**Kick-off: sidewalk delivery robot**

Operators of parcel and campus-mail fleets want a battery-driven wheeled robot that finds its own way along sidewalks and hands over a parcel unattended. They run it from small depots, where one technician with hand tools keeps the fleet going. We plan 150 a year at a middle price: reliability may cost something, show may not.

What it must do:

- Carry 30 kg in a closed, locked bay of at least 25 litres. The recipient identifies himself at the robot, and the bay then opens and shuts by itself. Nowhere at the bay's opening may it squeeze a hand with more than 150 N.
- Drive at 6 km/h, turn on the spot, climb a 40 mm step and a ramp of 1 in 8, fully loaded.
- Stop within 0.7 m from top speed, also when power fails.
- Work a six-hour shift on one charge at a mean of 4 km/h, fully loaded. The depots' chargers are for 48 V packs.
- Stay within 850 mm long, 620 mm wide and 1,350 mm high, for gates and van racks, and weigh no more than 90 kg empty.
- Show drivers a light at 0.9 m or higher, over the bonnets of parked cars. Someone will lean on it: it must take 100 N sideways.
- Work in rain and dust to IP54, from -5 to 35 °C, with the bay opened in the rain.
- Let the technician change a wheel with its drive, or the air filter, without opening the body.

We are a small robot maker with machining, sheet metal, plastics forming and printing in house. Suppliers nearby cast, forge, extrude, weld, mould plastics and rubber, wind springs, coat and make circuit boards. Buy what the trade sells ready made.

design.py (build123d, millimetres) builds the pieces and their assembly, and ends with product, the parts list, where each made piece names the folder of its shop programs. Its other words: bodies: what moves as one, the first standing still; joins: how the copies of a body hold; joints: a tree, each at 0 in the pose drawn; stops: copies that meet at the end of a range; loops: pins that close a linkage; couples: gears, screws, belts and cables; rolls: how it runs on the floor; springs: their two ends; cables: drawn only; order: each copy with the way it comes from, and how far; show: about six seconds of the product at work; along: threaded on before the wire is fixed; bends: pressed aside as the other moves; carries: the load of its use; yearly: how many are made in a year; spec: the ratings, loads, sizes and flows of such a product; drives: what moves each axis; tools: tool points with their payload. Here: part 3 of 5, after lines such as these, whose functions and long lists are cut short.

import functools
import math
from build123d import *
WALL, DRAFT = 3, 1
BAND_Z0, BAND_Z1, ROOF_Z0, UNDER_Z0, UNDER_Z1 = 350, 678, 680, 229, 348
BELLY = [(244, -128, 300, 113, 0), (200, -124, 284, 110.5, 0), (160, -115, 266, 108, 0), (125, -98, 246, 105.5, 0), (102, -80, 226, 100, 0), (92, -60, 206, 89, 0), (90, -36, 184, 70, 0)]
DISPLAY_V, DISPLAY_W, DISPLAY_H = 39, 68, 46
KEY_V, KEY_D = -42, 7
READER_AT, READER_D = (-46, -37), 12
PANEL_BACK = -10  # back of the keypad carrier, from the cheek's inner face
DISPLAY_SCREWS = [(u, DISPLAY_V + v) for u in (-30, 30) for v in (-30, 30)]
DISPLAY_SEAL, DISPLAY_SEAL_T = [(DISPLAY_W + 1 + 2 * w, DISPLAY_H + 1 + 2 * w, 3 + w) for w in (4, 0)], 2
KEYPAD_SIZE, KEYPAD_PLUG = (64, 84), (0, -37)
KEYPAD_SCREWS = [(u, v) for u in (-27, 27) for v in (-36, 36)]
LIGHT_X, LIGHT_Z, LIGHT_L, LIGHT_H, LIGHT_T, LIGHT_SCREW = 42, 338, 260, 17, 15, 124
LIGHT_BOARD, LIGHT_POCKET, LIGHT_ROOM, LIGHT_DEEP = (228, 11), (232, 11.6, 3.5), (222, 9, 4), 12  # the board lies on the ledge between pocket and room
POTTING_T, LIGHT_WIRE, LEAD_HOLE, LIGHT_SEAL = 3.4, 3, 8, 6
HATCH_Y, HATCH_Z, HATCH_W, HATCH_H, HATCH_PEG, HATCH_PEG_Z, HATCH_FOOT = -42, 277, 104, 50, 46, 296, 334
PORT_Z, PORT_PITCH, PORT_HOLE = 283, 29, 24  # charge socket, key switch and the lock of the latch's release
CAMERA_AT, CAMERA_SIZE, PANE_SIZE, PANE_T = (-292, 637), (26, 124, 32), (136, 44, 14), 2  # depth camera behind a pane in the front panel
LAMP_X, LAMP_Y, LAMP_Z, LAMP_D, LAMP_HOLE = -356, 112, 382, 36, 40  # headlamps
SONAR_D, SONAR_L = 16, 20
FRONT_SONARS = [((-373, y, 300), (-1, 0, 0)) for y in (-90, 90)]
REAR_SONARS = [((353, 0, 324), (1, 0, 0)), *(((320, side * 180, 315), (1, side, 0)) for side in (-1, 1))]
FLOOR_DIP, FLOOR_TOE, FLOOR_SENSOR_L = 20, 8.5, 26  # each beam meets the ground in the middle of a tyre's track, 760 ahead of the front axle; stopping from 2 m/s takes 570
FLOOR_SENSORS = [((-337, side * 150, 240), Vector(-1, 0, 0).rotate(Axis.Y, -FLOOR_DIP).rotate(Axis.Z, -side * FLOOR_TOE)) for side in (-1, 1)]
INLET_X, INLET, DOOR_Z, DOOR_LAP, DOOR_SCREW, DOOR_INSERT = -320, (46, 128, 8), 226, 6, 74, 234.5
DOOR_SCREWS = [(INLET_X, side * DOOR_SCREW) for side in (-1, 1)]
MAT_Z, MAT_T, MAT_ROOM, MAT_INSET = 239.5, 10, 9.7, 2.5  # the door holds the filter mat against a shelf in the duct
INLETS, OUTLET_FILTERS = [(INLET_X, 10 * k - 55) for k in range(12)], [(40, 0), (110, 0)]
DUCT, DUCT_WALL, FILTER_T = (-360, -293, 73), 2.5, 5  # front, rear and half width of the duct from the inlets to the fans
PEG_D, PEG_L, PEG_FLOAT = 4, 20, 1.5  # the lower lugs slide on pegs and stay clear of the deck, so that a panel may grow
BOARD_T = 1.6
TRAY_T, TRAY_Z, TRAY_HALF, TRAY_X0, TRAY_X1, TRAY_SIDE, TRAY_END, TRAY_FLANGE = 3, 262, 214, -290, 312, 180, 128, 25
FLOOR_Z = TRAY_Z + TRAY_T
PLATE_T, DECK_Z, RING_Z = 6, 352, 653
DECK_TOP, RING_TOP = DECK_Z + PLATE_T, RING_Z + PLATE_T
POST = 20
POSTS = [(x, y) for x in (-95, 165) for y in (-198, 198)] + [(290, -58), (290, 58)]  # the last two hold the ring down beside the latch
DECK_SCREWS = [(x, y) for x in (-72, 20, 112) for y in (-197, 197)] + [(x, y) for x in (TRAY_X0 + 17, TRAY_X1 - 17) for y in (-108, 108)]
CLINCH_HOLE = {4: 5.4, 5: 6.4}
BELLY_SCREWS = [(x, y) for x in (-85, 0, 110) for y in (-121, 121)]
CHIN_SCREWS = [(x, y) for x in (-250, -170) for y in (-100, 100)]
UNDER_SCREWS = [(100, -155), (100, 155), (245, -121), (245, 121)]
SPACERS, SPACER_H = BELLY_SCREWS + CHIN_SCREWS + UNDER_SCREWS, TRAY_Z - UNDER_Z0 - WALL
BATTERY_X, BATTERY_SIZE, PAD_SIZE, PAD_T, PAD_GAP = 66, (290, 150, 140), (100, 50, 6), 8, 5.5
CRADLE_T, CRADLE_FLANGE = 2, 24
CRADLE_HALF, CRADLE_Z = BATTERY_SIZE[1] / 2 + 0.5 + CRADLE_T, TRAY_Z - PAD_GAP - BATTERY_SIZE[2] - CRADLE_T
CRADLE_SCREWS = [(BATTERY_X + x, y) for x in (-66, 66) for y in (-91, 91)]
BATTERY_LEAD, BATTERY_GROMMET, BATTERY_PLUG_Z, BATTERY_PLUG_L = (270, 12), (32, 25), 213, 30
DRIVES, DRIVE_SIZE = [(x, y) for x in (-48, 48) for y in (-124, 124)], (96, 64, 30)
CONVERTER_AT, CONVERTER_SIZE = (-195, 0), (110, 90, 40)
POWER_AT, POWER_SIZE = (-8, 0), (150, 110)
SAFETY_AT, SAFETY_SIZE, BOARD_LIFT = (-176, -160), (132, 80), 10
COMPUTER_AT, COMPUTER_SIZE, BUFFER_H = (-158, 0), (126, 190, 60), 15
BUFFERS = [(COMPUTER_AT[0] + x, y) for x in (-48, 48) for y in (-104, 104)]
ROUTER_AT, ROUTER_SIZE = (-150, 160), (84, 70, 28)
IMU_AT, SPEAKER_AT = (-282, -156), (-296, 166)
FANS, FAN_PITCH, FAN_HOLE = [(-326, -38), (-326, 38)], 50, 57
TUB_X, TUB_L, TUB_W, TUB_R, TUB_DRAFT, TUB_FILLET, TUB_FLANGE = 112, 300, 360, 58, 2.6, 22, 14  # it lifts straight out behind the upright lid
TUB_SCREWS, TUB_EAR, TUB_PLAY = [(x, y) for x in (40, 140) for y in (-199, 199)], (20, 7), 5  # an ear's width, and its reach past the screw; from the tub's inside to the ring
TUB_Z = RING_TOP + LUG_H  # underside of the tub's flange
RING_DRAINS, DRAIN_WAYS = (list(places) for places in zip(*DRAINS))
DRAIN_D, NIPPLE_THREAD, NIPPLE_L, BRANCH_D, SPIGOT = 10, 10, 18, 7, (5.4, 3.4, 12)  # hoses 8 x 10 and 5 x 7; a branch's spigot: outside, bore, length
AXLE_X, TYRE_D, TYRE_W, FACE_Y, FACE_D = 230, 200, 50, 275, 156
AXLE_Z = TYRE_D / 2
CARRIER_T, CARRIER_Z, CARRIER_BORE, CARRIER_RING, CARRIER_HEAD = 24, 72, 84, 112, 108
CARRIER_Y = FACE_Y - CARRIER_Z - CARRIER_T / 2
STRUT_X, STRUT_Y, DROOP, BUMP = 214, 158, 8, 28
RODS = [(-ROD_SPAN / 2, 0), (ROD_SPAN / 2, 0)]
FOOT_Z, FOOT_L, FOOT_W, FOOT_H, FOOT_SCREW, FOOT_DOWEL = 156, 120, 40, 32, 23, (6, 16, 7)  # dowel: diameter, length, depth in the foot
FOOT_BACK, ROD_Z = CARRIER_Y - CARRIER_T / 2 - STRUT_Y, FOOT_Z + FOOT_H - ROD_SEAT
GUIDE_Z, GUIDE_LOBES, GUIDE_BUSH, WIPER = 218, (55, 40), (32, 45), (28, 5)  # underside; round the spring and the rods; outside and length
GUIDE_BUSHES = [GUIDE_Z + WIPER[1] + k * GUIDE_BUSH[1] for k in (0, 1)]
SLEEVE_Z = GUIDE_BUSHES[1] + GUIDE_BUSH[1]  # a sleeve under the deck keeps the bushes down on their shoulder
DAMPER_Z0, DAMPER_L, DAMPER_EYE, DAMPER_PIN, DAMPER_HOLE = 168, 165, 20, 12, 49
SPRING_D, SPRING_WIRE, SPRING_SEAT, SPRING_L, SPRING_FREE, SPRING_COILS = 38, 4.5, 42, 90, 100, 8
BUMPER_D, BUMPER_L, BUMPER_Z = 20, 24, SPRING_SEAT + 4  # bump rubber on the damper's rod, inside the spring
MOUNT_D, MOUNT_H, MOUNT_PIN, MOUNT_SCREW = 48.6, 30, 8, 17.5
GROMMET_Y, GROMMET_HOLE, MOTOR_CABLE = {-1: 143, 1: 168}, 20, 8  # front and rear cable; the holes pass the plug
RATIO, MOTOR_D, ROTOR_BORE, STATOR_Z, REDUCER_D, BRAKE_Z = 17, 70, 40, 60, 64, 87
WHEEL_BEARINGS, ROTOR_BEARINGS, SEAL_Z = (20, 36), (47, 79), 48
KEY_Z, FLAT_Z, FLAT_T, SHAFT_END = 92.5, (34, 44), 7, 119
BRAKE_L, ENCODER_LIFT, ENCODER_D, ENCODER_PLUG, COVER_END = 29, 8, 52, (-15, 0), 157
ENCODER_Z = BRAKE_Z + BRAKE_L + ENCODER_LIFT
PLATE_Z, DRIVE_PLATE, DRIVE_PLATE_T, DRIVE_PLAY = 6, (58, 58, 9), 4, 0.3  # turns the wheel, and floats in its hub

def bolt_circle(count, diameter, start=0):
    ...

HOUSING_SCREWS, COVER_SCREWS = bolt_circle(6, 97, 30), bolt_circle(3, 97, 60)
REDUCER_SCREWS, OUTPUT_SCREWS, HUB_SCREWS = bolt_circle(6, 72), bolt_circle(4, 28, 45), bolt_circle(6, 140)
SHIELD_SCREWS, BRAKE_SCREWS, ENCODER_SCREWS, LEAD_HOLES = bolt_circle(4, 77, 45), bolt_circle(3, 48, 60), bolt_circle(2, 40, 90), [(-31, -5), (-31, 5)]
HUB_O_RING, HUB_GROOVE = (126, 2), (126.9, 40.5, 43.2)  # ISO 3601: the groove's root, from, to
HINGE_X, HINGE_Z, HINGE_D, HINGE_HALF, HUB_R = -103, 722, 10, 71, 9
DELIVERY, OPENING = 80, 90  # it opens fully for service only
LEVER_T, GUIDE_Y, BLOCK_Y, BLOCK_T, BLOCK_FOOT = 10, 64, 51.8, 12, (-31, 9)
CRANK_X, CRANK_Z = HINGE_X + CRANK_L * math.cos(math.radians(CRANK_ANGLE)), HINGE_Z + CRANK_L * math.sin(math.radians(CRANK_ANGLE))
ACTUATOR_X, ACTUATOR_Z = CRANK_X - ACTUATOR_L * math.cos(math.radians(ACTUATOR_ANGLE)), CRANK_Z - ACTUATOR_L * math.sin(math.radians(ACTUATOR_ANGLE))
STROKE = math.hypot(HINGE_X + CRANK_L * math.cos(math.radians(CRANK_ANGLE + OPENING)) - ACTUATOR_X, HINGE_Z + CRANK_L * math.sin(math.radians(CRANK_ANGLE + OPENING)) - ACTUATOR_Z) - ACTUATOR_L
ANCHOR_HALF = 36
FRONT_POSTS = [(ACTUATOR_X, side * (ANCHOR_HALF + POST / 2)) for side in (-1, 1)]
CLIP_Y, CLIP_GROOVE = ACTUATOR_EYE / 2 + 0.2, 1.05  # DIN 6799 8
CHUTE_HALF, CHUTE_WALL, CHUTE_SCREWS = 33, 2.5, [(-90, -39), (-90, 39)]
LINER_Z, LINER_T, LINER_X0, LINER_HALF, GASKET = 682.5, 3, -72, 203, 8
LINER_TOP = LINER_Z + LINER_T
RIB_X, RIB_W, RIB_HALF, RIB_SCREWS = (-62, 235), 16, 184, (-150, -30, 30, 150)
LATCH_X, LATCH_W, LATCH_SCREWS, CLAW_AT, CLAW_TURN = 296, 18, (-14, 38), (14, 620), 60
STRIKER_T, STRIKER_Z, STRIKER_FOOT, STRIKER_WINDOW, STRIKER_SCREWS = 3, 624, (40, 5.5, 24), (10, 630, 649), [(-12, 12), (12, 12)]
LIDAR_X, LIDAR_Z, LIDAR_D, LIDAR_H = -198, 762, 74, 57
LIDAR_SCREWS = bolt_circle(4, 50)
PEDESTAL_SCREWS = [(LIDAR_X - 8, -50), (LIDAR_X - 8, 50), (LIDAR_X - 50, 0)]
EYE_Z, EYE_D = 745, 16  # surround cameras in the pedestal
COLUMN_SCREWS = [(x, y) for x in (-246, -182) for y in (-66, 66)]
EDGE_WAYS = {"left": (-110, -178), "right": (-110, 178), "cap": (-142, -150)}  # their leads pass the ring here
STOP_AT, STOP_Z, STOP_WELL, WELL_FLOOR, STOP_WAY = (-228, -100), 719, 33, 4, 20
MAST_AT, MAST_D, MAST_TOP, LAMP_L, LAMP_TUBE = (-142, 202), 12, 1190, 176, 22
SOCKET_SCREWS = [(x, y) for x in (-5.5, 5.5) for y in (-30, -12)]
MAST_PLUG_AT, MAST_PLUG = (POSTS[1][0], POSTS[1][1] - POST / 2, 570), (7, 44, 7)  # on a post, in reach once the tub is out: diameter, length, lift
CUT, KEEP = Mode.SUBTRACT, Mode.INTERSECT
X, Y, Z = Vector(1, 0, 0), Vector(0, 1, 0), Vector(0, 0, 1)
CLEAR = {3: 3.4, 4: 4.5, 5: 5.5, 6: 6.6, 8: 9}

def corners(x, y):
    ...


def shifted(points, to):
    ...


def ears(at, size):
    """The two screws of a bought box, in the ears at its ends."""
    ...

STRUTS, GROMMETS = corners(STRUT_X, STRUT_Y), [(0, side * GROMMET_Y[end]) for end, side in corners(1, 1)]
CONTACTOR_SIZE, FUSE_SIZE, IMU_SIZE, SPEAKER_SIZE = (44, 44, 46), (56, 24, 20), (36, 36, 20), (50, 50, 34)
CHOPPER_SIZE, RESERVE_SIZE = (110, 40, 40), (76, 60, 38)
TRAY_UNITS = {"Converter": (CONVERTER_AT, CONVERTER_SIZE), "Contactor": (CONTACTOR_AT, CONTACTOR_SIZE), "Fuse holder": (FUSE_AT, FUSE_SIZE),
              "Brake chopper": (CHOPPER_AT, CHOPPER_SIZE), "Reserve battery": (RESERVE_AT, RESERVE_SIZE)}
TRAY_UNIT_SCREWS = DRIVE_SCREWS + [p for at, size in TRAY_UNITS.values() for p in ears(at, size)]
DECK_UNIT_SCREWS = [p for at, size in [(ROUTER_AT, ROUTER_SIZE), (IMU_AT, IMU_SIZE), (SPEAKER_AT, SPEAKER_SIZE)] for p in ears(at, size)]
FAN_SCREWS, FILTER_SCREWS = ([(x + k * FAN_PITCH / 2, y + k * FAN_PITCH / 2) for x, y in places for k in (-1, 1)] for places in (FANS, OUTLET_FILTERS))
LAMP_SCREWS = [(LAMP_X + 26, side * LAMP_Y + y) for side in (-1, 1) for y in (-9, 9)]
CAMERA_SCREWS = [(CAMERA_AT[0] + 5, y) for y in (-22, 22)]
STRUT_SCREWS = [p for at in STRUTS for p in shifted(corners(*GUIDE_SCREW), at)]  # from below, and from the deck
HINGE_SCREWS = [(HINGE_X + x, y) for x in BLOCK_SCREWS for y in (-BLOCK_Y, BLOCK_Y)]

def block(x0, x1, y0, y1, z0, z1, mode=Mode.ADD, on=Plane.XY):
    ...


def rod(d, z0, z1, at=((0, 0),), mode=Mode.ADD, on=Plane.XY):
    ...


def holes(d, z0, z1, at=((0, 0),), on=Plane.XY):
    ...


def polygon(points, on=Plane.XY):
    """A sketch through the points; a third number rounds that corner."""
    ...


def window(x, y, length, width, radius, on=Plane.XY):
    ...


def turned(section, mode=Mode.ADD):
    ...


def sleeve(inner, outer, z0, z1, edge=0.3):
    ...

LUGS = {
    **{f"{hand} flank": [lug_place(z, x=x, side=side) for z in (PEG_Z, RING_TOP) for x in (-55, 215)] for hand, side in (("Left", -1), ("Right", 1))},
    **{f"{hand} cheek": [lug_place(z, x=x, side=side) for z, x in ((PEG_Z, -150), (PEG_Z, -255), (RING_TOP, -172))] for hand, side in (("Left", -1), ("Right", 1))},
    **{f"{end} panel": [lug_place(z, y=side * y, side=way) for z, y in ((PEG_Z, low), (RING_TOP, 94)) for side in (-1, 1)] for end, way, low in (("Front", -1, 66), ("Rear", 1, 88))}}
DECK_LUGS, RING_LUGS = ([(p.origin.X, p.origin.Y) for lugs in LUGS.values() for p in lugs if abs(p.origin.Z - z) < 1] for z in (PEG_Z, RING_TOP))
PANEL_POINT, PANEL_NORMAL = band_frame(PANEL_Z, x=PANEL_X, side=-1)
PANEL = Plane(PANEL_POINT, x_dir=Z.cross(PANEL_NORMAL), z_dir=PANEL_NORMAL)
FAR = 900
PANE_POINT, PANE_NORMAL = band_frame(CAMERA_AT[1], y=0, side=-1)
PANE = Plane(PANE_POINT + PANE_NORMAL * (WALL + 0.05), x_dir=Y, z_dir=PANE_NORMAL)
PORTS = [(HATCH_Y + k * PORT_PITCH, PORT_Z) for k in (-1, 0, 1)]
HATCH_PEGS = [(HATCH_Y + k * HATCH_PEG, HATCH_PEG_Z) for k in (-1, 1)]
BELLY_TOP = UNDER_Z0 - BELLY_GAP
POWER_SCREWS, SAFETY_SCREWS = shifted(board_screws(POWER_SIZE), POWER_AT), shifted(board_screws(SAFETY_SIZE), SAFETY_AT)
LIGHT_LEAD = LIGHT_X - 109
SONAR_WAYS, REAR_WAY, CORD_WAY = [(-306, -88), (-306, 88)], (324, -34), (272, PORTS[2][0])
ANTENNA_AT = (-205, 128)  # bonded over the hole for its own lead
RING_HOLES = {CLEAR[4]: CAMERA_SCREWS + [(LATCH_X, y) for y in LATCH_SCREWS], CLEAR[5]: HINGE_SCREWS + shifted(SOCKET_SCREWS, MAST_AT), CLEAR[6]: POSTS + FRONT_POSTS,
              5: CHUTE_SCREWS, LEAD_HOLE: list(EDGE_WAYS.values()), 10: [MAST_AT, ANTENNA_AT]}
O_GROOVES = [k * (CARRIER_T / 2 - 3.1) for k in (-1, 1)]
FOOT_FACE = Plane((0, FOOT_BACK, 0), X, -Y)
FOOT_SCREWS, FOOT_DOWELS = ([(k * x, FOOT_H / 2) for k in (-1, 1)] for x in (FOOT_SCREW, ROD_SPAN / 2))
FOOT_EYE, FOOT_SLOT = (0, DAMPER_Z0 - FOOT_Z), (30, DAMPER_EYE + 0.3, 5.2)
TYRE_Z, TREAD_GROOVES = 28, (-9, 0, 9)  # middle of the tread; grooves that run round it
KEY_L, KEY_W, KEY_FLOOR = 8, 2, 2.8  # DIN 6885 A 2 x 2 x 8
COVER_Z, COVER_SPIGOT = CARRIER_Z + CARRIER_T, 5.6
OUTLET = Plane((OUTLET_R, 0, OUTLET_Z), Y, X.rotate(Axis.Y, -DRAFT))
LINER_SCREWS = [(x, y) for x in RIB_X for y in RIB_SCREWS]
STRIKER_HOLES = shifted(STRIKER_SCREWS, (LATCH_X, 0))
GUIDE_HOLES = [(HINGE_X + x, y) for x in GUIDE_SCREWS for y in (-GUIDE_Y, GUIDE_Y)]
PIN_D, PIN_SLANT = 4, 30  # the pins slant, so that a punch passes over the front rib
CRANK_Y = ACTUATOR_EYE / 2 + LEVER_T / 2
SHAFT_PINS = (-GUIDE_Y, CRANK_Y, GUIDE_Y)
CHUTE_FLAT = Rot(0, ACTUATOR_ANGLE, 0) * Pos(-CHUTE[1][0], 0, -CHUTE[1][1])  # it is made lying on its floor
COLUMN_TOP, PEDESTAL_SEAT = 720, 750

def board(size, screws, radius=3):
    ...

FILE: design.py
def make_keypad_board():
    return board(KEYPAD_SIZE, KEYPAD_SCREWS)


def make_light_board():
    return board(LIGHT_BOARD, [], 2)


def make_encoder_board():
    with BuildPart() as part:
        rod(ENCODER_D, 0, BOARD_T)
        holes(3.2, 0, BOARD_T, ENCODER_SCREWS)
    return part.part


# ================================================================ Bought units

EAR_T, COMPUTER_EAR, SOCKET_RISE = 3, 2.5, 5


def boxed(size, sockets=(), fins=0):
    """A case with an ear at each end, keyed sockets on top, and cooling fins."""
    length, width, height = size
    with BuildPart() as unit:
        extrude(window(0, 0, length, width, 4), height)
        extrude(window(0, 0, length + 22, min(width - 4, 22), 4), EAR_T)
        holes(CLEAR[4], 0, EAR_T, ears((0, 0), size))
        for k in range(fins):
            y = (k - (fins - 1) / 2) * 6
            block(-length / 2 + 22, length / 2 - 22, y - 1.5, y + 1.5, height - 8, height, CUT)
        for x, y in sockets:
            block(x - 6, x + 6, y - 5, y + 5, height, height + SOCKET_RISE)
    return unit.part


DRIVE_SOCKETS = [(-36, 0), (36, -20), (36, 0), (36, 20)]
CONVERTER_SOCKETS, ROUTER_SOCKETS = [(44, 0), (44, -28)], [(-20, -22), (0, -22)]
COMPUTER_SOCKETS = {"safety": (20, -84), "display": (-10, -84), "reader": (-28, -84), "imu": (-48, -84), "router": (-20, 84), "speaker": (-48, 84), "lidar": (30, 84), "eyes": (48, 84), "camera": (10, 84)}
CONTACTOR_SOCKETS, FUSE_SOCKETS = [(-10, 10), (0, -12)], [(-18, 0), (18, 0)]
CHOPPER_SOCKETS, RESERVE_SOCKETS = [(44, 0)], [(-26, 16), (10, 16)]


def make_motor_drive():
    return boxed(DRIVE_SIZE, DRIVE_SOCKETS, 9)


def make_converter():
    return boxed(CONVERTER_SIZE, CONVERTER_SOCKETS, 13)


def make_contactor():
    return boxed(CONTACTOR_SIZE, CONTACTOR_SOCKETS)


def make_fuse_holder():
    return boxed(FUSE_SIZE, FUSE_SOCKETS)


def make_brake_chopper():
    return boxed(CHOPPER_SIZE, CHOPPER_SOCKETS, 5)


def make_reserve_battery():
    return boxed(RESERVE_SIZE, RESERVE_SOCKETS)


def make_router():
    return boxed(ROUTER_SIZE, ROUTER_SOCKETS)


def make_inertial_unit():
    return boxed(IMU_SIZE, [(0, 0)])


def make_speaker():
    return boxed(SPEAKER_SIZE, [(0, 0)])


def make_computer():
    length, width, height = COMPUTER_SIZE
    with BuildPart() as computer:
        extrude(window(0, 0, length, width + 34, 6), COMPUTER_EAR)
        extrude(window(0, 0, length, width, 6), height)
        holes(CLEAR[4], 0, COMPUTER_EAR, shifted(BUFFERS, (-COMPUTER_AT[0], 0)))
        with Locations((0, 0, height)):
            with GridLocations(8, 1, 14, 1):
                Box(4, width - 44, 24, mode=CUT)
            with Locations(*COMPUTER_SOCKETS.values()):
                Box(12, 10, 2 * SOCKET_RISE)
    return computer.part


PLUG_THREAD, PLUG_HEIGHT = (25, 10), BATTERY_PLUG_Z - CRADLE_Z - CRADLE_T  # M25 x 1.5, in the pack's rear end


def make_battery():
    with BuildPart() as pack:
        extrude(window(0, 0, *BATTERY_SIZE[:2], 8), BATTERY_SIZE[2])
        fillet(pack.edges().filter_by(Plane.XY), 4)
        holes(PLUG_THREAD[0], BATTERY_SIZE[0] / 2 - PLUG_THREAD[1] - 2, FAR, [(0, PLUG_HEIGHT)], Plane.YZ)
    return pack.part


def make_battery_plug():
    with BuildPart() as plug:
        d, deep = PLUG_THREAD
        turned([(0, -deep), (d, -deep, 1), (d, 0), (32, 0, 0.5), (32, 16, 1), (24, 16), (20, BATTERY_PLUG_L, 1), (0, BATTERY_PLUG_L)])
    return plug.part


ANTENNA_D, ANTENNA_H, FAN_T = 60, 16, 25


def make_antenna():
    with BuildPart() as puck:
        turned([(0, 0), (ANTENNA_D, 0), (ANTENNA_D, ANTENNA_H, 4), (0, ANTENNA_H)])
    return puck.part


def make_fan():
    with BuildPart() as fan:
        extrude(window(0, 0, 60, 60, 4), FAN_T)
        holes(FAN_HOLE, 0, FAN_T)
        holes(4.3, 0, FAN_T, corners(FAN_PITCH / 2, FAN_PITCH / 2))
        rod(31, 2, FAN_T)
        with Locations((0, 0, FAN_T - 1.5)), PolarLocations(22, 3):
            Box(15, 3, 3)
        with Locations((0, 0, 11)), PolarLocations(21, 7):
            Box(12, 14, 1, rotation=(40, 0, 0))
    return fan.part


def make_air_filter():
    """Its fleece, behind the grille, isn't drawn"""
    with BuildPart() as grille:
        extrude(window(0, 0, 60, 60, 4), FILTER_T)
        holes(FAN_HOLE - 2, 0, FILTER_T)
        with GridLocations(11, 1, 5, 1):
            Box(1.5, 58, 2, align=(Align.CENTER, Align.CENTER, Align.MIN))
        holes(4.3, 0, FILTER_T, corners(FAN_PITCH / 2, FAN_PITCH / 2))
    return grille.part


LAMP_L0, LAMP_L1, LAMP_SEAL = -14, 18, (-27, -4)


def make_headlamp():
    """The origin lies on the deck, under the lamp; the light shines along -x."""
    with BuildPart() as lamp:
        rod(LAMP_D, LAMP_L0, LAMP_L1, [(0, LAMP_Z - DECK_TOP)], on=Plane.YZ)
        block(4, 32, -14, 14, 0, EAR_T)
        block(4, LAMP_L1, -6, 6, 0, 10)
        holes(CLEAR[4], 0, EAR_T, shifted(LAMP_SCREWS[2:], (-LAMP_X, -LAMP_Y)))
    return lamp.part


def make_depth_camera():
    depth, width, height = CAMERA_SIZE
    with BuildPart() as camera:
        extrude(window(0, 0, width, height, 6, Plane.YZ.offset(depth / 2)), 6 - depth)
        extrude(window(0, 0, width - 8, height - 8, 10, Plane.YZ), -depth / 2 - 1)
        holes(10, -depth, 1 - depth / 2, [(y, 0) for y in (-42, 0, 42)], Plane.YZ)
        holes(4, height / 2 - 8, height / 2, shifted(CAMERA_SCREWS, (-CAMERA_AT[0], 0)))
    return camera.part


def barrel(d, length):
    """A round sensor that looks along z, with a sunk face."""
    with BuildPart() as part:
        turned([(0, -length), (d, -length, 0.5), (d, 0, 0.5), (d - 4, 0), (d - 6, -0.8), (0, -0.4)])
    return part.part


EYE_L, READER_L = 14, 15


def make_sonar():
    return barrel(SONAR_D - 0.2, SONAR_L)


def make_surround_camera():
    return barrel(EYE_D, EYE_L)

def make_floor_sensor():
    return barrel(SONAR_D - 0.2, FLOOR_SENSOR_L)


def make_code_reader():
    return barrel(READER_D, READER_L)


LIDAR_BAND = (19, 39)


def make_lidar():
    low, high = LIDAR_BAND
    with BuildPart() as lidar:
        turned([(0, 0), (LIDAR_D, 0, 1), (LIDAR_D, low), (LIDAR_D - 6, low), (LIDAR_D - 6, high), (LIDAR_D, high), (LIDAR_D, LIDAR_H, 4), (0, LIDAR_H)])
        holes(3, 0, 8, LIDAR_SCREWS)
    return lidar.part


def make_lidar_window():
    with BuildPart() as ring:
        sleeve(LIDAR_D - 6, LIDAR_D - 1, *LIDAR_BAND)
    return ring.part


DISPLAY_BACK = 7


def make_display():
    """The origin lies on the carrier's back."""
    with BuildPart() as display:
        extrude(window(0, 0, DISPLAY_W, DISPLAY_H, 3), WALL - 1 - PANEL_BACK)
        extrude(window(0, 0, 78, 68, 3), -BOARD_T)
        extrude(window(0, 0, 48, 30, 2), -DISPLAY_BACK)
        holes(3.2, -BOARD_T, 0, shifted(DISPLAY_SCREWS, (0, -DISPLAY_V)))
    return display.part


STOP_DEEP, STOP_PUSH = 34, 4


def make_stop_body():
    with BuildPart() as body:
        turned([(0, -STOP_DEEP), (14, -STOP_DEEP), (14, -10), (16, -9.5), (16, 0), (20, 0), (20, 5, 0.5), (10.1, 5), (10.1, 1), (12.1, 1), (12.1, -2 - STOP_PUSH), (0, -2 - STOP_PUSH)])
    return body.part


def make_stop_head():
    with BuildPart() as head:
        turned([(0, -2), (12, -2), (12, 1), (10, 1), (10, 13), (30, 13, 1), (30, 23, 1), (20, 26.3), (0, 27)])
    return head.part


def make_stop_nut():
    with BuildPart() as nut:
        sleeve(16, 20, 0, 4)
    return nut.part


PORT_BACK, PORT_FRONT, LOCK_FRONT = 13.5, 13, 31


def panel_fitting(length, face):
    """An M20 x 1 barrel whose flange lies behind the panel."""
    with BuildPart() as part:
        turned([(0, -PORT_BACK), (12, -PORT_BACK), (12, -8.5), (20, -8.5), (20, -2.5), (24, -2.5), (24, 0), (20, 0), (20, length, 0.5), (17, length), (17, face), (0, face)])
    return part.part


def make_charge_socket():
    with BuildPart() as socket:
        add(panel_fitting(PORT_FRONT, 2))
        rod(2.5, 2, 10, bolt_circle(3, 11, 90))
    return socket.part


def make_key_barrel():
    """The key switch, and the lock that pulls the latch's release."""
    with BuildPart() as lock:
        add(panel_fitting(LOCK_FRONT, LOCK_FRONT - 1))
        block(-1.1, 1.1, -4, 4, LOCK_FRONT - 18, LOCK_FRONT, CUT)
    return lock.part


def make_led_rod():
    with BuildPart() as leds:
        rod(10.9, 0, LAMP_L - 4)
    return leds.part


# ================================================================ Standard parts

CAP_HEAD, HEX_KEY, SMALL_KEY = {3: 5.5, 4: 7, 5: 8.5, 6: 10, 8: 13}, {3: 2.5, 4: 3, 5: 4, 6: 5, 8: 6}, {4: 2.5, 5: 3, 6: 4, 8: 5}


def hexagon(flats, z0, z1, mode=Mode.ADD):
    with BuildSketch(Plane.XY.offset(z0)) as sketch:
        RegularPolygon(flats / 2, 6, major_radius=False)
    extrude(sketch.sketch, z1 - z0, mode=mode)


def socket_screw(d, length, head, key):
    with BuildPart() as screw:
        turned([(0, -length), (d, -length, 0.1 * d), *head])
        hexagon(key, head[-1][1] - 0.45 * d, head[-1][1], CUT)
    return screw.part


def make_cap_screw(d, length):
    return socket_screw(d, length, [(d, 0), (CAP_HEAD[d], 0), (CAP_HEAD[d], d, 0.1 * d), (0, d)], HEX_KEY[d])


def make_button_screw(d, length):
    return socket_screw(d, length, [(d, 0), (1.9 * d, 0), (1.9 * d, 0.1 * d), (1.6 * d, 0.33 * d), (0.9 * d, 0.55 * d), (0, 0.55 * d)], SMALL_KEY[d])


def make_flat_screw(d, length):
    return socket_screw(d, length, [(d, -0.62 * d), (2.24 * d, 0), (0, 0)], SMALL_KEY[d])


def make_shoulder_screw(d, length, thread, head):
    """ISO 7379; thread and head are each a diameter and a length."""
    return socket_screw(*thread, [(thread[0], -2.8), (thread[0] - 1.75, -2.8), (thread[0] - 1.75, 0), (d - 0.02, 0), (d - 0.02, length), (head[0], length), (head[0], length + head[1], 0.6), (0, length + head[1])], d / 2)


def make_tapping_screw():
    with BuildPart() as screw:
        turned([(0, -9.5), (0.6, -9.5), (2.9, -7.2), (2.9, 0), (5.5, 0), (5.5, 2.4, 0.9), (0, 2.4)])
        with Locations((0, 0, 2.4)), PolarLocations(0, 2, angular_range=180):
            Box(3, 0.6, 2.6, mode=CUT)
    return screw.part


def make_nut(d, flats, height, collar=0):
    with BuildPart() as nut:
        hexagon(flats, 0, height)
        if collar:
            rod(flats - 1, height, height + collar)
        holes(d, 0, height + collar)
    return nut.part


def make_ring(bore, outside, height):
    with BuildPart() as ring:
        rod(outside, 0, height)
        holes(bore, 0, height)
    return ring.part


def make_clinch_nut(d, outside):
    with BuildPart() as nut:
        turned([(d, -0.9), (CLINCH_HOLE[d], -0.9), (CLINCH_HOLE[d], 0), (outside, 0), (outside, 2), (d, 2)])
    return nut.part


def make_insert():
    with BuildPart() as insert:
        turned([(4, -8), (5, -8), (5, 0), (4, 0)])
    return insert.part


def make_spacer(d, flats, height, depth):
    with BuildPart() as spacer:
        hexagon(flats, 0, height)
        rod(d, -6, 0)
        holes(d, height - depth, height)
    return spacer.part


def make_buffer():
    with BuildPart() as buffer:
        turned([(0, -10), (4, -10, 0.4), (4, 0), (15, 0), (15, BUFFER_H), (4, BUFFER_H), (4, BUFFER_H - 4), (0, BUFFER_H - 4)])
    return buffer.part


def make_bush(bore, length, flange):
    with BuildPart() as bush:
        turned([(bore, 1 - length), (bore + 2, 1 - length, 0.5), (bore + 2, 0), (flange, 0), (flange, 1), (bore, 1)])
    return bush.part


def make_grommet(panel, bore=15, hole=GROMMET_HOLE):
    with BuildPart() as grommet:
        for z in (0, -panel - 2.5):
            rod(hole + 3, z, z + 2.5)
        fillet(grommet.edges(), 0.8)
        rod(hole, -panel, 0)
        holes(bore, -panel - 2.5, 2.5)
    return grommet.part


def make_sealing_bush(shank, wire):
    """Its shank is squeezed by a sixth between the hole and the lead."""
    with BuildPart() as plug:
        turned([(wire, -shank), (LEAD_HOLE + 0.9, -shank, 0.5), (LEAD_HOLE + 0.9, 0), (LEAD_HOLE + 3, 0), (LEAD_HOLE + 3, 2, 0.5), (wire, 2)])
    return plug.part


def make_drain_nipple():
    with BuildPart() as nipple:
        turned([(0, -PLATE_T), (NIPPLE_THREAD, -PLATE_T, 0.5), (NIPPLE_THREAD, 0), (8, 0), (8, NIPPLE_L - 5), (8.8, NIPPLE_L - 5), (7.6, NIPPLE_L), (0, NIPPLE_L)])
        hexagon(13, 0, 4)
        holes(6.5, -PLATE_T, NIPPLE_L)
    return nipple.part


def make_e_clip():
    with BuildPart() as clip:
        add(make_ring(8, 16, 1))
        extrude(polygon([(0, -3.3), (3, -3.3), (9, -5), (9, 5), (3, 3.3), (0, 3.3)]), 1, mode=CUT)
    return clip.part


def make_pin(d, length):
    with BuildPart() as pin:
        turned([(0, 0), (d, 0, 0.1 * d), (d, length, 0.1 * d), (0, length)])
    return pin.part


def make_o_ring(bore, cord):
    with BuildPart() as ring:
        Torus((bore + cord) / 2, cord / 2)
    return ring.part


SPRING_PIN_D = 4  # nominal diameter: that of the drilled hole
SPRING_PIN_L = 16  # length
SPRING_PIN_WALL = 0.8  # wall thickness
SPRING_PIN_CHAMFER = 0.75  # length of the tapered ends
SPRING_PIN_SLOT = 0.48  # slot width, fitted


def make_spring_pin_pin():
    with BuildPart() as pin:
        with Locations((0, 0, -SPRING_PIN_L / 2)):
            Cylinder(SPRING_PIN_D / 2, SPRING_PIN_L)
            chamfer(pin.edges().filter_by(GeomType.CIRCLE), SPRING_PIN_CHAMFER, 0.5 * SPRING_PIN_WALL)
            Cylinder(SPRING_PIN_D / 2 - SPRING_PIN_WALL, SPRING_PIN_L, mode=Mode.SUBTRACT)
        with Locations((0, -SPRING_PIN_D / 2, -SPRING_PIN_L / 2)):
            Box(SPRING_PIN_SLOT, SPRING_PIN_D, SPRING_PIN_L, mode=Mode.SUBTRACT)
    return pin.part


# ================================================================ Where each copy lies, in the order of assembly

PLACES, BODIES, JOINS, JOINTS, STOPS, LOOPS, COUPLES, SPRINGS, BENDS, DRIVEN, WHEELS = {}, {"chassis": []}, [], [], [], [], [], [], [], [], []
HOME = Location()
# Screws, spacers and the mast are stainless or plated, and go in with medium thread lock, except into acrylic and tapping holes.
# Screws through the top ring get sealant under their heads; roof column and mast socket are bedded in it, and the side lights in silicone.


def xyz(vector):
    return [round(c, 3) for c in Vector(vector)]


def facing(point, way, x=None):
    return Plane(origin=point, x_dir=x, z_dir=way).location


def level(points, z, way=1, on=HOME):
    """Places on a level face; way -1 turns them over."""
    return [on * Pos(x, y, z) * Rot(90 - 90 * way, 0, 0) for x, y in points]


def fit(piece, places=HOME, body="chassis"):
    """Notes where copies of a piece lie and what they move with, and gives their names."""
    known, places = PLACES.setdefault(piece, []), places if isinstance(places, list) else [places]
    names = [f"{piece}-{len(known) + k + 1}" for k in range(len(places))]
    known += places
    BODIES.setdefault(body, []).extend(names)
    return names


def joined(names, kind, to):
    JOINS.extend([name, to[0], kind] for name in names)
    return names


def put(names, way=Z, travel=40, **more):
    return {"put": names, "from": xyz(way), "travel": travel, **more}


def driven_in(piece, places, body="chassis", travel=None):
    """Screws, nuts and the like, which go in along their own axes."""
    length = piece.rpartition("x")[2]
    return put(fit(piece, places, body), Plane(places[0]).z_dir, travel or (float(length) + 4 if length[0].isdigit() else 25))


def built_aside(name, steps, way=Z, travel=100, **more):
    return [{"group": name, "steps": steps}, put([f"@{name}"], way, travel, **more)]


def joint(name, kind, on, moves, at, axis, span=None, **more):
    JOINTS.append({"name": name, "type": kind, "on": on, "moves": moves, "at": xyz(at), "axis": xyz(axis), **({"range": [round(v, 2) for v in span]} if span else {}), **more})


TRAY, DECK, RING = fit("Tray"), fit("Deck", Pos(0, 0, DECK_Z)), fit("Top ring", Pos(0, 0, RING_Z))
POWER_Z, SAFETY_Z = TRAY_Z + 12, DECK_TOP + BOARD_LIFT
DRIVE_PLACES = [Pos(x, y, FLOOR_Z) * Rot(0, 0, math.copysign(90, y)) for x, y in DRIVES]
REAR_WALL = Plane.YZ.location


def guide_steps(at):
    guide, rods = fit("Guide block", Pos(*at)), shifted(RODS, at)
    bushes = [put(fit("Ball bush", level(rods, z)), Z, 140) for z in GUIDE_BUSHES]
    steps = [{"put": guide}, *bushes, put(fit("Bush sleeve", level(rods, SLEEVE_Z)), Z, 50), put(joined(fit("Wiper", level(rods, GUIDE_Z)), "press", guide), -Z, 50)]
    return built_aside(guide[0].lower(), steps, Z, 150)


def light_steps(side):
    """A side light is potted on the bench, and goes on as one sealed piece."""
    hand, wall = "Left" if side < 0 else "Right", facing((LIGHT_X, side * TRAY_HALF, LIGHT_Z), Y * side, X)
    bar = joined(fit("Light diffuser", wall), "glue", TRAY)
    steps = [{"put": bar}, put(joined(fit("Light board", wall * Pos(0, 0, POTTING_T)), "glue", bar), -Y * side, 10),
             {"put": joined(fit("Light potting", wall), "glue", bar), "in_place": "poured"}]
    return [*built_aside(f"{hand.lower()} light", steps, Y * side, 40), driven_in("Cap screw M3x10", level([(-LIGHT_SCREW, 0), (LIGHT_SCREW, 0)], -TRAY_T, -1, wall), travel=45),
            put(joined(fit("Tray grommet", level([(LIGHT_LEAD - LIGHT_X, 0)], -TRAY_T, -1, wall)), "press", TRAY), -Y * side, 45),
            put(joined(fit(f"{hand} light seal"), "glue", TRAY), Y * side)]


def tray_steps():
    def pressed(piece, places, way):
        return put(joined(fit(piece, places), "press", TRAY), way, 40 if piece.startswith("Standoff") else 5)

    steps = [{"put": TRAY},
             *({"put": joined(fit("Clinch nut M5", level([(x, y)], DECK_Z - TRAY_T, -1)), "press", TRAY), "path": [[0, 0, -6], [-x / 2, -y / 2, 0], [0, 0, 40]]} for x, y in DECK_SCREWS),
             pressed("Clinch nut M5", level(CRADLE_SCREWS, FLOOR_Z), Z),
             pressed("Clinch nut M4", level(TRAY_UNIT_SCREWS, TRAY_Z, -1), -Z), pressed("Standoff M3x12", level(POWER_SCREWS, TRAY_Z), -Z),
             pressed("Clinch nut M4", level(SPACERS, FLOOR_Z), Z), driven_in("Skin spacer", level(SPACERS, TRAY_Z, -1)),
             pressed("Standoff M4x25", level(HATCH_PEGS, TRAY_X1 - TRAY_T, on=REAR_WALL), -X),
             put(fit("Motor grommet", level(GROMMETS, FLOOR_Z)) + fit("Grommet", Pos(*BATTERY_LEAD, FLOOR_Z))),
             put(joined(fit("Battery pad", Pos(BATTERY_X, 0, TRAY_Z - PAD_T)), "glue", TRAY), -Z), *light_steps(-1), *light_steps(1)]
    for piece, at in zip(("Charge socket", "Main switch", "Release lock"), PORTS):
        steps += [{"put": fit(piece, level([at], TRAY_X1 - TRAY_T, on=REAR_WALL)), "path": [[-60, 0, 0], [0, 0, 100]]}, driven_in("Panel nut", level([at], TRAY_X1, on=REAR_WALL), travel=35)]
    steps += [*(step for at in STRUTS for step in guide_steps(at)), driven_in("Cap screw M6x16", level(STRUT_SCREWS, TRAY_Z, -1))]
    units = [name for piece, (at, _) in TRAY_UNITS.items() for name in fit(piece, Pos(*at, FLOOR_Z))]
    return steps + [put(fit("Motor drive", DRIVE_PLACES) + units, Z, 100), driven_in("Cap screw M4x8", level(TRAY_UNIT_SCREWS, FLOOR_Z + EAR_T)),
                    put(fit("Power board", Pos(*POWER_AT, POWER_Z)), Z, 90), driven_in("Cap screw M3x6", level(POWER_SCREWS, POWER_Z + BOARD_T))]


def frame_steps():
    posts = fit("Post", level(POSTS, DECK_TOP)) + fit("Front post", level(FRONT_POSTS, DECK_TOP))
    units = [name for piece, at in (("Router", ROUTER_AT), ("Inertial unit", IMU_AT), ("Speaker", SPEAKER_AT)) for name in fit(piece, Pos(*at, DECK_TOP))]
    return [*built_aside("deck", [{"put": DECK}, put(joined(fit("Panel peg", level(DECK_LUGS, DECK_Z)), "press", DECK), Z, 10), put(joined(fit("Waist seal"), "glue", DECK), -Z),
                                  put(posts + fit("Plate grommet", level(SONAR_WAYS + DRAIN_WAYS, DECK_TOP))),
                                  put(joined(fit("Cable bush", level([CORD_WAY, REAR_WAY], DECK_TOP)), "press", DECK)), driven_in("Flat screw M6x20", level(POSTS + FRONT_POSTS, DECK_Z, -1))]),
            driven_in("Cap screw M5x12", level(DECK_SCREWS, DECK_TOP)), driven_in("Flat screw M6x20", level(STRUT_SCREWS, DECK_TOP)),
            put(units + fit("Headlamp", level([(LAMP_X, -LAMP_Y), (LAMP_X, LAMP_Y)], DECK_TOP)) + fit("Fan", level(FANS, DECK_TOP))),
            put(joined(fit("Mast plug", Pos(MAST_PLUG_AT)), "glue", posts[1:]), -Y),
            driven_in("Cap screw M4x8", level(DECK_UNIT_SCREWS + LAMP_SCREWS, DECK_TOP + EAR_T)), driven_in("Cap screw M4x30", level(FAN_SCREWS, DECK_TOP + FAN_T))]


def lever_place(y):
    return facing((HINGE_X, y + LEVER_T / 2, HINGE_Z), -Y, X)


def ring_steps():
    column, latch = joined(fit("Roof column"), "glue", RING), fit("Latch case", Pos(LATCH_X, 0, 0)) + fit("Latch claw", Pos(LATCH_X, 0, 0), "claw")
    stop = fit("Stop body", Pos(*STOP_AT, STOP_Z)) + fit("Stop head", Pos(*STOP_AT, STOP_Z), "stop head")
    joint("latch", "hinge", "chassis", "claw", (LATCH_X, *CLAW_AT), -X, (0, CLAW_TURN))
    joint("stop button", "slide", "chassis", "stop head", (*STOP_AT, STOP_Z), -Z, (0, STOP_PUSH), holds_by=stop)
    STOPS.extend({"joint": "stop button", "at": at, "between": stop} for at in (0, STOP_PUSH))
    DRIVEN.append({"joint": "latch", "by": latch, "rated": 2, "peak": 3.5, "speed": 75})
    upstands = [name for piece in ("Tub seal", "Window collar", "Slot collar") for name in joined(fit(piece, Pos(0, 0, RING_TOP)), "glue", RING)]
    steps = [{"put": RING}, put(joined(fit("Rim seal"), "glue", RING), Z, 10), put(upstands + joined(fit("Ring grommet", level(EDGE_WAYS.values(), RING_TOP)), "press", RING)),
             put(joined(fit("Cable bush", level([MAST_AT], RING_Z, -1)), "press", RING), -Z, 15), put(fit("Plate grommet", level([STOP_AT], RING_TOP))),
             driven_in("Drain nipple", level(RING_DRAINS, RING_Z, -1)), driven_in("Tub spacer", level(TUB_SCREWS, RING_TOP))]
    for side in (-1, 1):
        bearer = fit("Hinge block", facing((HINGE_X, side * BLOCK_Y, HINGE_Z), -Y, X))
        bush = fit("Hinge bush", facing((HINGE_X, side * (BLOCK_Y + BLOCK_T / 2), HINGE_Z), Y * side))
        steps += [put(bearer), put(joined(bush, "press", bearer), Y * side, 15)]
    steps += [driven_in("Cap screw M5x16", level(HINGE_SCREWS, RING_Z, -1)),
              put(latch + fit("Depth camera", Pos(CAMERA_AT[0], 0, CAMERA_AT[1])), -Z), driven_in("Cap screw M4x12", level(RING_HOLES[CLEAR[4]], RING_TOP)),
              put(joined(fit("Mast socket", Pos(*MAST_AT, RING_TOP)), "glue", RING)), driven_in("Cap screw M5x16", level(shifted(SOCKET_SCREWS, MAST_AT), RING_Z, -1)),
              put(joined(fit("Antenna", Pos(*ANTENNA_AT, RING_TOP)), "glue", RING)),
              *built_aside("column", [{"put": column}, put(joined(fit("Insert", level(PEDESTAL_SCREWS, COLUMN_TOP)), "press", column)), put(stop, Z, 70),
                                      driven_in("Stop nut", level([STOP_AT], STOP_Z - WELL_FLOOR, -1), travel=70)]),
              driven_in("Cap screw M4x10", level(COLUMN_SCREWS, RING_TOP + 5))]
    return [*built_aside("ring", steps), driven_in("Cap screw M6x20", level(POSTS + FRONT_POSTS, RING_TOP))]


ACTUATOR_WAY = Vector(CRANK_X - ACTUATOR_X, 0, CRANK_Z - ACTUATOR_Z).normalized()
ACTUATOR = facing((ACTUATOR_X, 0, ACTUATOR_Z), ACTUATOR_WAY, Y.cross(ACTUATOR_WAY))
CRANK = fit("Crank", lever_place(CRANK_Y), "lid")


def actuator_steps():
    unit, pin = fit("Actuator housing", ACTUATOR, "actuator") + fit("Actuator rod", ACTUATOR, "actuator rod"), facing((ACTUATOR_X, 0, ACTUATOR_Z), Y, X)
    joint("lid", "hinge", "chassis", "lid", (HINGE_X, 0, HINGE_Z), -Y, (0, OPENING), after={"latch": CLAW_TURN}, holds_by=unit)
    joint("actuator swing", "hinge", "chassis", "actuator", ACTUATOR.position, Y)
    joint("actuator stroke", "slide", "actuator", "actuator rod", ACTUATOR.position, ACTUATOR_WAY, (0, STROKE), after={"latch": CLAW_TURN})
    LOOPS.append({"between": ["actuator rod", "lid"], "at": xyz((CRANK_X, 0, CRANK_Z)), "axis": xyz(Y)})
    DRIVEN.append({"joint": "actuator stroke", "by": unit, "rated": 300, "peak": 400, "speed": 20})
    steps = [{"put": unit}, put(fit("Actuator pin", pin), Y, 60), put(fit("E-clip", [pin * Pos(0, 0, CLIP_Y), pin * Pos(0, 0, -CLIP_Y - 1)]), -X, 20),
             put(CRANK, Y), driven_in("Shoulder screw", [facing((CRANK_X, CRANK_Y - LEVER_T / 2, CRANK_Z), -Y)], "lid", 40)]
    return [{"group": "actuator", "steps": steps}, {"put": ["@actuator"], "path": [[0, 0, -82], [290, 0, 0], [0, 0, 420]]},
            *(driven_in("Cap screw M6x30", level([(0, 0)], side * (ANCHOR_HALF + POST), side, pin)) for side in (-1, 1))]


def chute_steps():
    chute = fit("Drip chute", CHUTE_FLAT.inverse())
    return [{"group": "chute", "steps": [{"put": chute}, put(joined(fit("Insert", level(CHUTE_SCREWS, RING_Z)), "press", chute))]},
            {"put": ["@chute"], "path": [[270, 0, 0], [0, 0, 300]]}, driven_in("Cap screw M4x12", level(CHUTE_SCREWS, RING_TOP))]


COMPUTER_Z = DECK_TOP + BUFFER_H


def computer_steps():
    return [driven_in("Buffer", level(BUFFERS, DECK_TOP)), {"put": fit("Computer", Pos(*COMPUTER_AT, COMPUTER_Z)), "path": [[0, 0, 10], [270, 0, 0], [0, 0, 320]]},
            driven_in("Cap screw M4x6", level(BUFFERS, COMPUTER_Z + COMPUTER_EAR)), driven_in("Hex standoff", level(SAFETY_SCREWS, DECK_TOP)),
            {"put": fit("Safety board", Pos(*SAFETY_AT, SAFETY_Z)), "path": [[0, 0, 30], [0, -150, 0]]}, driven_in("Cap screw M3x6", level(SAFETY_SCREWS, SAFETY_Z + BOARD_T), travel=90)]


def underside_steps():
    def sensors(skin, piece, places):
        return [put(joined(fit(piece, facing(at, way)), "glue", skin), Vector(way).normalized(), 40) for at, way in places]

    chin, body = fit("Chin"), fit("Underbody")
    duct = joined(fit("Air duct"), "glue", chin)
    inside = [*built_aside("duct", [{"put": duct}, put(joined(fit("Insert", level(DOOR_SCREWS, DOOR_INSERT, -1)), "press", duct), -Z, 15)], Z, 130), put(joined(fit("Chin seal"), "glue", chin), Z, 130)]
    return [*built_aside("chin", [{"put": chin}, *inside, *sensors(chin, "Sonar", FRONT_SONARS), *sensors(chin, "Floor sensor", FLOOR_SENSORS)], -Z, 200),
            put(body, -Z, 200), put(fit("Motor grommet", level(GROMMETS, UNDER_Z0 + WALL)), -Z, 15), *sensors(body, "Sonar", REAR_SONARS),
            driven_in("Button screw M4x12", level(CHIN_SCREWS + UNDER_SCREWS, UNDER_Z0, -1))]


def filter_steps():
    """The filters come last, as they do when they are changed."""
    outlet_z = BELLY[-1][0] - FILTER_T
    return [put(fit("Air filter", level(OUTLET_FILTERS, outlet_z)), -Z), driven_in("Button screw M4x12", level(FILTER_SCREWS, outlet_z, -1)),
            *built_aside("filter", [{"put": fit("Filter door")}, put(fit("Filter mat", Pos(0, 0, MAT_Z)))], -Z, 60), driven_in("Button screw M4x16", level(DOOR_SCREWS, DOOR_Z, -1))]


def hub_place(end, side):
    """x points at the robot's middle, z inboard."""
    return facing((end * AXLE_X, side * FACE_Y, AXLE_Z), -Y * side, -X * end)


def foot_place(end, side):
    return Pos(end * STRUT_X, side * STRUT_Y, FOOT_Z) * Rot(0, 0, 90 - 90 * side)


def corner_name(end, side):
    return f"{'front' if end < 0 else 'rear'} {'left' if side < 0 else 'right'}"


def damper_steps(end, side):
    strut, eye = f"{corner_name(end, side)} strut", Vector(end * STRUT_X, side * STRUT_Y, DAMPER_Z0)
    unit, mount = fit("Damper body", Pos(eye)) + fit("Damper rod", Pos(eye), strut), fit("Damper mount", Pos(eye.X, eye.Y, DECK_Z))
    spring, dowel = fit("Spring", Pos(eye + Z * SPRING_SEAT)), fit("Damper dowel", facing(eye + Z * DAMPER_L - Y * 20, Y))  # the guide block shuts the dowel in
    joint(strut, "slide", "chassis", strut, eye, Z, (-DROOP, BUMP))
    STOPS.extend({"joint": strut, "at": at, "between": unit} for at in (-DROOP, BUMP))
    SPRINGS.append({"copy": spring[0], "from": [strut, xyz(eye + Z * SPRING_SEAT)], "to": ["chassis", xyz(eye + Z * (SPRING_SEAT + SPRING_L))]})
    rubber = fit("Bump rubber", Pos(eye + Z * BUMPER_Z), strut)
    BENDS.append(rubber + unit[:1])
    steps = [{"put": unit + rubber}, put(spring, Z, 140), driven_in("Spring collar", [Pos(eye + Z * (SPRING_SEAT + SPRING_L))], travel=50), put(mount), put(joined(dowel, "press", mount), Y, 50)]
    return [*built_aside(f"{corner_name(end, side)} damper", steps, -Z, 220), driven_in("Flat screw M6x14", level([(eye.X, eye.Y + k * MOUNT_SCREW) for k in (-1, 1)], DECK_TOP))]


def foot_steps(end, side):
    """The foot with its rods, dowelled and screwed to the wheel carrier."""
    strut, place = f"{corner_name(end, side)} strut", foot_place(end, side)
    foot, face = fit("Strut foot", place, strut), place * FOOT_FACE.location
    dowels = fit("Foot dowel", level(FOOT_DOWELS, FOOT_DOWEL[2] - FOOT_DOWEL[1], on=face), strut)
    steps = [{"put": foot}, put(joined(dowels, "press", foot), Y * side, 15), put(fit("Guide rod", level(RODS, ROD_Z - FOOT_Z, on=place), strut)),
             driven_in("Flat screw M8x20", level(RODS, 0, -1, place), strut)]
    return [*built_aside(f"{corner_name(end, side)} foot", steps, -Y * side, 80), driven_in("Cap screw M8x60", level(FOOT_SCREWS, FOOT_W, on=face), strut)]


def drive_steps(end, side):
    """A hub drive, built up on its motor housing."""
    name, hub, inboard = corner_name(end, side), hub_place(end, side), -Y * side
    strut, wheel, rotor = f"{name} strut", f"{name} wheel", f"{name} rotor"

    def on_axis(piece, body, z=0):
        return fit(piece, hub * Pos(0, 0, z), body)

    def bearing(kind, z, inner_body, shaft, outer_body, seat):
        """The ring that turns is pressed, the other slides and is bonded."""
        return [copy for ring, body, on in (("inner", inner_body, shaft), ("outer", outer_body, seat)) for copy in joined(on_axis(f"{kind} {ring} ring", body, z), "glue" if body == strut else "press", on)]

    housing, shaft, shield = on_axis("Motor housing", strut), on_axis("Rotor shaft", rotor), on_axis("End shield", strut)
    inner, outer, cover = on_axis("Inner hub", wheel), on_axis("Outer hub", wheel), on_axis("Drive cover", strut)
    stator, magnets = joined(on_axis("Stator stack", strut, STATOR_Z), "glue", housing) + on_axis("Stator windings", strut, STATOR_Z), joined(on_axis("Motor rotor", rotor, STATOR_Z), "glue", shaft)
    reducer = on_axis("Reducer case", strut) + on_axis("Reducer input", rotor) + on_axis("Reducer output", wheel)
    tyre, outlet = joined(on_axis("Tyre", wheel), "glue", outer), hub * OUTLET.location
    encoder = fit("Encoder board", level([(0, 0)], ENCODER_Z + BOARD_T, -1, hub), strut)
    carrier = fit("Wheel carrier", facing((end * AXLE_X, side * CARRIER_Y, AXLE_Z), Y * end, -X * end), strut)
    rings = [put(on_axis("O-ring", strut, CARRIER_Z + CARRIER_T / 2 + z), inboard * math.copysign(1, z), 10) for z in O_GROOVES]
    for body in (wheel, rotor):
        joint(body, "hinge", strut, body, (hub * Pos(0, 0, TYRE_Z)).position, -Y)
    COUPLES.append({"follows": rotor, "drive": wheel, "ratio": RATIO, "between": reducer[1:], "unit": True})
    DRIVEN.append({"joint": wheel, "by": stator[:1] + magnets, "rated": 10.8, "peak": 30, "speed": 1146, "brake": True})  # 17 to 1 at 85 %; 2 m/s
    WHEELS.append([wheel, tyre[0]])
    return [{"put": housing}, put(joined(on_axis("Seal ring", strut), "glue", housing), -inboard, 50),
            put(bearing("Rotor bearing", ROTOR_BEARINGS[0], rotor, shaft, strut, housing), inboard), put(stator, inboard),
            *built_aside(rotor, [{"put": shaft}, put(magnets, inboard, 70), put(bearing("Rotor bearing", ROTOR_BEARINGS[1], rotor, shaft, strut, shield), inboard, 50)], inboard, 60),
            put(shield, inboard, 50), driven_in("Cap screw M3x12", level(SHIELD_SCREWS, BRAKE_Z, on=hub), strut),
            put(joined(fit("Key", hub * facing((KEY_FLOOR, 0, KEY_Z), X, Z), rotor), "press", shaft), Plane(hub).x_dir, 10),
            put(on_axis("Brake body", strut, BRAKE_Z) + on_axis("Brake disc", rotor, BRAKE_Z), inboard), driven_in("Cap screw M3x35", level(BRAKE_SCREWS, BRAKE_Z + BRAKE_L, on=hub), strut),
            put(joined(on_axis("Encoder magnet", rotor, SHAFT_END), "glue", shaft), inboard, 10),
            *built_aside(f"{name} inner hub", [{"put": inner}, put(bearing("Wheel bearing", WHEEL_BEARINGS[0], strut, housing, wheel, inner), -inboard), put(on_axis("Bearing spacer", strut), inboard),
                                               put(bearing("Wheel bearing", WHEEL_BEARINGS[1], strut, housing, wheel, inner), inboard),
                                               put(joined(on_axis("Shaft seal", wheel, SEAL_Z), "press", inner), inboard),
                                               put(on_axis("Hub O-ring", wheel, sum(HUB_GROOVE[1:]) / 2), -inboard, 30)], -inboard, 50),
            put(reducer, -inboard), driven_in("Cap screw M3x12", level(REDUCER_SCREWS, 15.5, -1, hub), strut),
            put(on_axis("Drive plate", wheel, PLATE_Z), -inboard), driven_in("Flat screw M5x12", level(OUTPUT_SCREWS, PLATE_Z, -1, hub), wheel),
            *built_aside(f"{name} outer hub", [{"put": outer}, put(tyre, inboard, 60)], -inboard, 60),
            driven_in("Cap screw M4x16", level(HUB_SCREWS, 52, on=hub), wheel), put(joined(on_axis("Wheel face", wheel), "snap", outer), -inboard, 15),
            *built_aside(f"{name} carrier", [{"put": carrier}, *rings], inboard, 60), driven_in("Cap screw M5x35", level(HOUSING_SCREWS, COVER_Z, on=hub), strut),
            driven_in("Encoder spacer", level(ENCODER_SCREWS, BRAKE_Z + BRAKE_L, on=hub), strut), put(encoder, inboard),
            driven_in("Cap screw M3x6", level(ENCODER_SCREWS, ENCODER_Z + BOARD_T, on=hub), strut), put(joined(on_axis("Hub plug", strut, ENCODER_Z + BOARD_T), "glue", encoder), inboard),
            *built_aside(f"{name} cover", [{"put": cover}, {"put": fit("Drive socket", outlet, strut), "path": [xyz(Plane(outlet).z_dir * -30), xyz(-inboard * 80)]},
                                           driven_in("Socket nut", [outlet], strut)], inboard, 70),
            driven_in("Cap screw M4x10", level(COVER_SCREWS, COVER_Z + 3, on=hub), strut), *foot_steps(end, side)]

def corner_steps(end, side):
    strut, face = f"{corner_name(end, side)} strut", foot_place(end, side) * FOOT_FACE.location
    return [*damper_steps(end, side), *built_aside(strut, drive_steps(end, side), -Z, 220),
            {"put": fit("Damper pin", level([FOOT_EYE], 0, on=face), strut), "path": [xyz(-Y * side * 80), [0, 0, -200]]},
            driven_in("Drive plug", [hub_place(end, side) * OUTLET.location], strut, 15)]


def belly_steps():
    pan, floor, plug = fit("Belly"), BELLY[-1][0], facing((BATTERY_X + BATTERY_SIZE[0] / 2, 0, BATTERY_PLUG_Z), X)
    return [*built_aside("battery", [{"put": fit("Battery cradle")}, put(fit("Battery", Pos(BATTERY_X, 0, CRADLE_Z + CRADLE_T)), Z, 130)], -Z, 270),
            driven_in("Cap screw M5x8", level(CRADLE_SCREWS, TRAY_Z - CRADLE_T, -1)), driven_in("Battery plug", [plug], travel=15),
            *built_aside("belly", [{"put": pan}, put(joined(fit("Filter frame", Pos(0, 0, floor + WALL)), "glue", pan), Z, 150),
                                   put(joined(fit("Belly seal"), "glue", pan)), put(fit("Belly washer", level(BELLY_SCREWS, BELLY_TOP)))], -Z, 240),
            driven_in("Button screw M4x16", level(BELLY_SCREWS, BELLY_TOP - WALL, -1))]


def keypad_steps(cheek):
    back, way, carrier = PANEL.location * Pos(0, 0, PANEL_BACK), -PANEL_NORMAL, fit("Keypad carrier")
    return [put(joined(carrier, "glue", cheek), way), put(joined(fit("Display gasket", back * Pos(0, DISPLAY_V, -0.3 * DISPLAY_SEAL_T)), "glue", carrier), way),
            put(fit("Display", back * Pos(0, DISPLAY_V)) + fit("Keymat", back * Pos(0, KEY_V)), way),
            put(fit("Keypad board", back * Pos(0, KEY_V, -BOARD_T)), way), driven_in("Tapping screw", level(DISPLAY_SCREWS + shifted(KEYPAD_SCREWS, (0, KEY_V)), -BOARD_T, -1, back)),
            put(joined(fit("Code reader", PANEL.location * Pos(*READER_AT, 0.5)), "glue", carrier), way)]


def panel_steps():
    """Each panel is let down on its pegs, and screwed from above through its upper lugs alone."""
    steps, sides = [], ("left", "right")
    seals = {**{f"{end} panel": [f"{end} {hand} seal" for hand in sides] for end in ("Front", "Rear")}, "Left flank": ["Left side seal"], "Right flank": ["Right side seal"], "Left cheek": [], "Right cheek": []}
    for piece, strips in seals.items():
        panel, way = fit(piece), {"Left": -Y, "Right": Y, "Front": -X, "Rear": X}[piece.split()[0]]
        parts = [{"put": panel}, put(joined(fit("Front lug" if piece == "Front panel" else "Side lug", [lug.location for lug in LUGS[piece]]), "glue", panel), -way),
                 *(put(joined(fit(strip), "glue", panel), -way) for strip in strips)]
        if piece == "Front panel":
            parts.append(put(joined(fit("Camera pane", PANE.location), "glue", panel), PANE_NORMAL))
        steps += [{"group": piece.lower(), "steps": parts + (keypad_steps(panel) if piece == "Left cheek" else [])}, {"put": [f"@{piece.lower()}"], "path": [[0, 0, PEG_L - PLATE_T], xyz(way * 100)]}]
    return steps + [put(joined(fit("Lamp seal", level([(-LAMP_Y, LAMP_Z), (LAMP_Y, LAMP_Z)], LAMP_X + LAMP_SEAL[0], on=REAR_WALL)), "glue", ["Front panel-1"]), -X),
                    driven_in("Cap screw M4x20", level(RING_LUGS, TUB_Z)),
                    *(put(joined(fit(f"{hand} rim edge"), "glue", [f"{hand} flank-1"]), Z + way, 40) for hand, way in (("Left", Y * 0.1), ("Right", -Y * 0.1))),
                    put(fit("Cargo tub"), Z, 400), driven_in("Button screw M4x12", level(TUB_SCREWS, TUB_Z + WALL))]


def lid_steps():
    """The lid's frame is hinged first, and the skin bonded on it with an even gap all round."""
    slant = X.rotate(Axis.Y, -PIN_SLANT)
    liner, top, shaft = fit("Lid liner", Pos(0, 0, LINER_Z), "lid"), fit("Lid skin", body="lid"), fit("Hinge shaft", facing((HINGE_X, 0, HINGE_Z), Y, slant), "lid")
    guides = fit("Hinge guide", [lever_place(-GUIDE_Y), lever_place(GUIDE_Y)], "lid")
    steps = [{"put": liner}, put(joined(fit("Clinch nut M4", level(STRIKER_HOLES, LINER_TOP), "lid"), "press", liner), Z, 5), put(guides),
             driven_in("Button screw M5x12", level(GUIDE_HOLES, LINER_Z, -1), "lid"), put(fit("Striker", Pos(LATCH_X, 0, 0), "lid"), -Z),
             driven_in("Flat screw M4x10", level(STRIKER_HOLES, LINER_Z - STRIKER_T, -1), "lid"), put(joined(fit("Lid gasket", Pos(TUB_X, 0, LINER_Z - GASKET), "lid"), "glue", liner), -Z, 70)]
    for piece, x in zip(("Front rib", "Rear rib"), RIB_X):
        rib = joined(fit(piece, body="lid"), "glue", top)
        steps += built_aside(piece.lower(), [{"put": rib}, put(joined(fit("Insert", level([(x, y) for y in RIB_SCREWS], LINER_TOP, -1), "lid"), "press", rib), -Z, 15)], Z, 70)
    steps.append(driven_in("Button screw M4x12", level(LINER_SCREWS, LINER_Z, -1), "lid"))
    pins = fit("Spring pin", [facing(Vector(HINGE_X, y, HINGE_Z) + slant * SPRING_PIN_L / 2, slant, Y) for y in SHAFT_PINS], "lid")
    for pin, lever in zip(pins, (guides[:1], CRANK, guides[1:])):
        joined([pin], "press", lever), joined([pin], "press", shaft)
    return [*built_aside("lid", steps, Z, 130, aside={"Latch claw-1": [0, 12, 0]}), put(shaft, -Y, 300), put(pins, slant, 20), put(top, Z, 80)]


def hatch_steps():
    hatch, magnets = fit("Charge hatch", body="hatch"), fit("Magnet", level(HATCH_PEGS, HATCH_FOOT, on=REAR_WALL), "hatch")
    joint("hatch", "slide", "chassis", "hatch", (HATCH_FOOT, HATCH_Y, PORT_Z), X, (0, 40), loose=True, holds_by=[magnets[0], "Standoff M4x25-1"])
    return built_aside("hatch", [{"put": hatch}, put(joined(magnets, "glue", hatch), -X, 10)], X, 40)
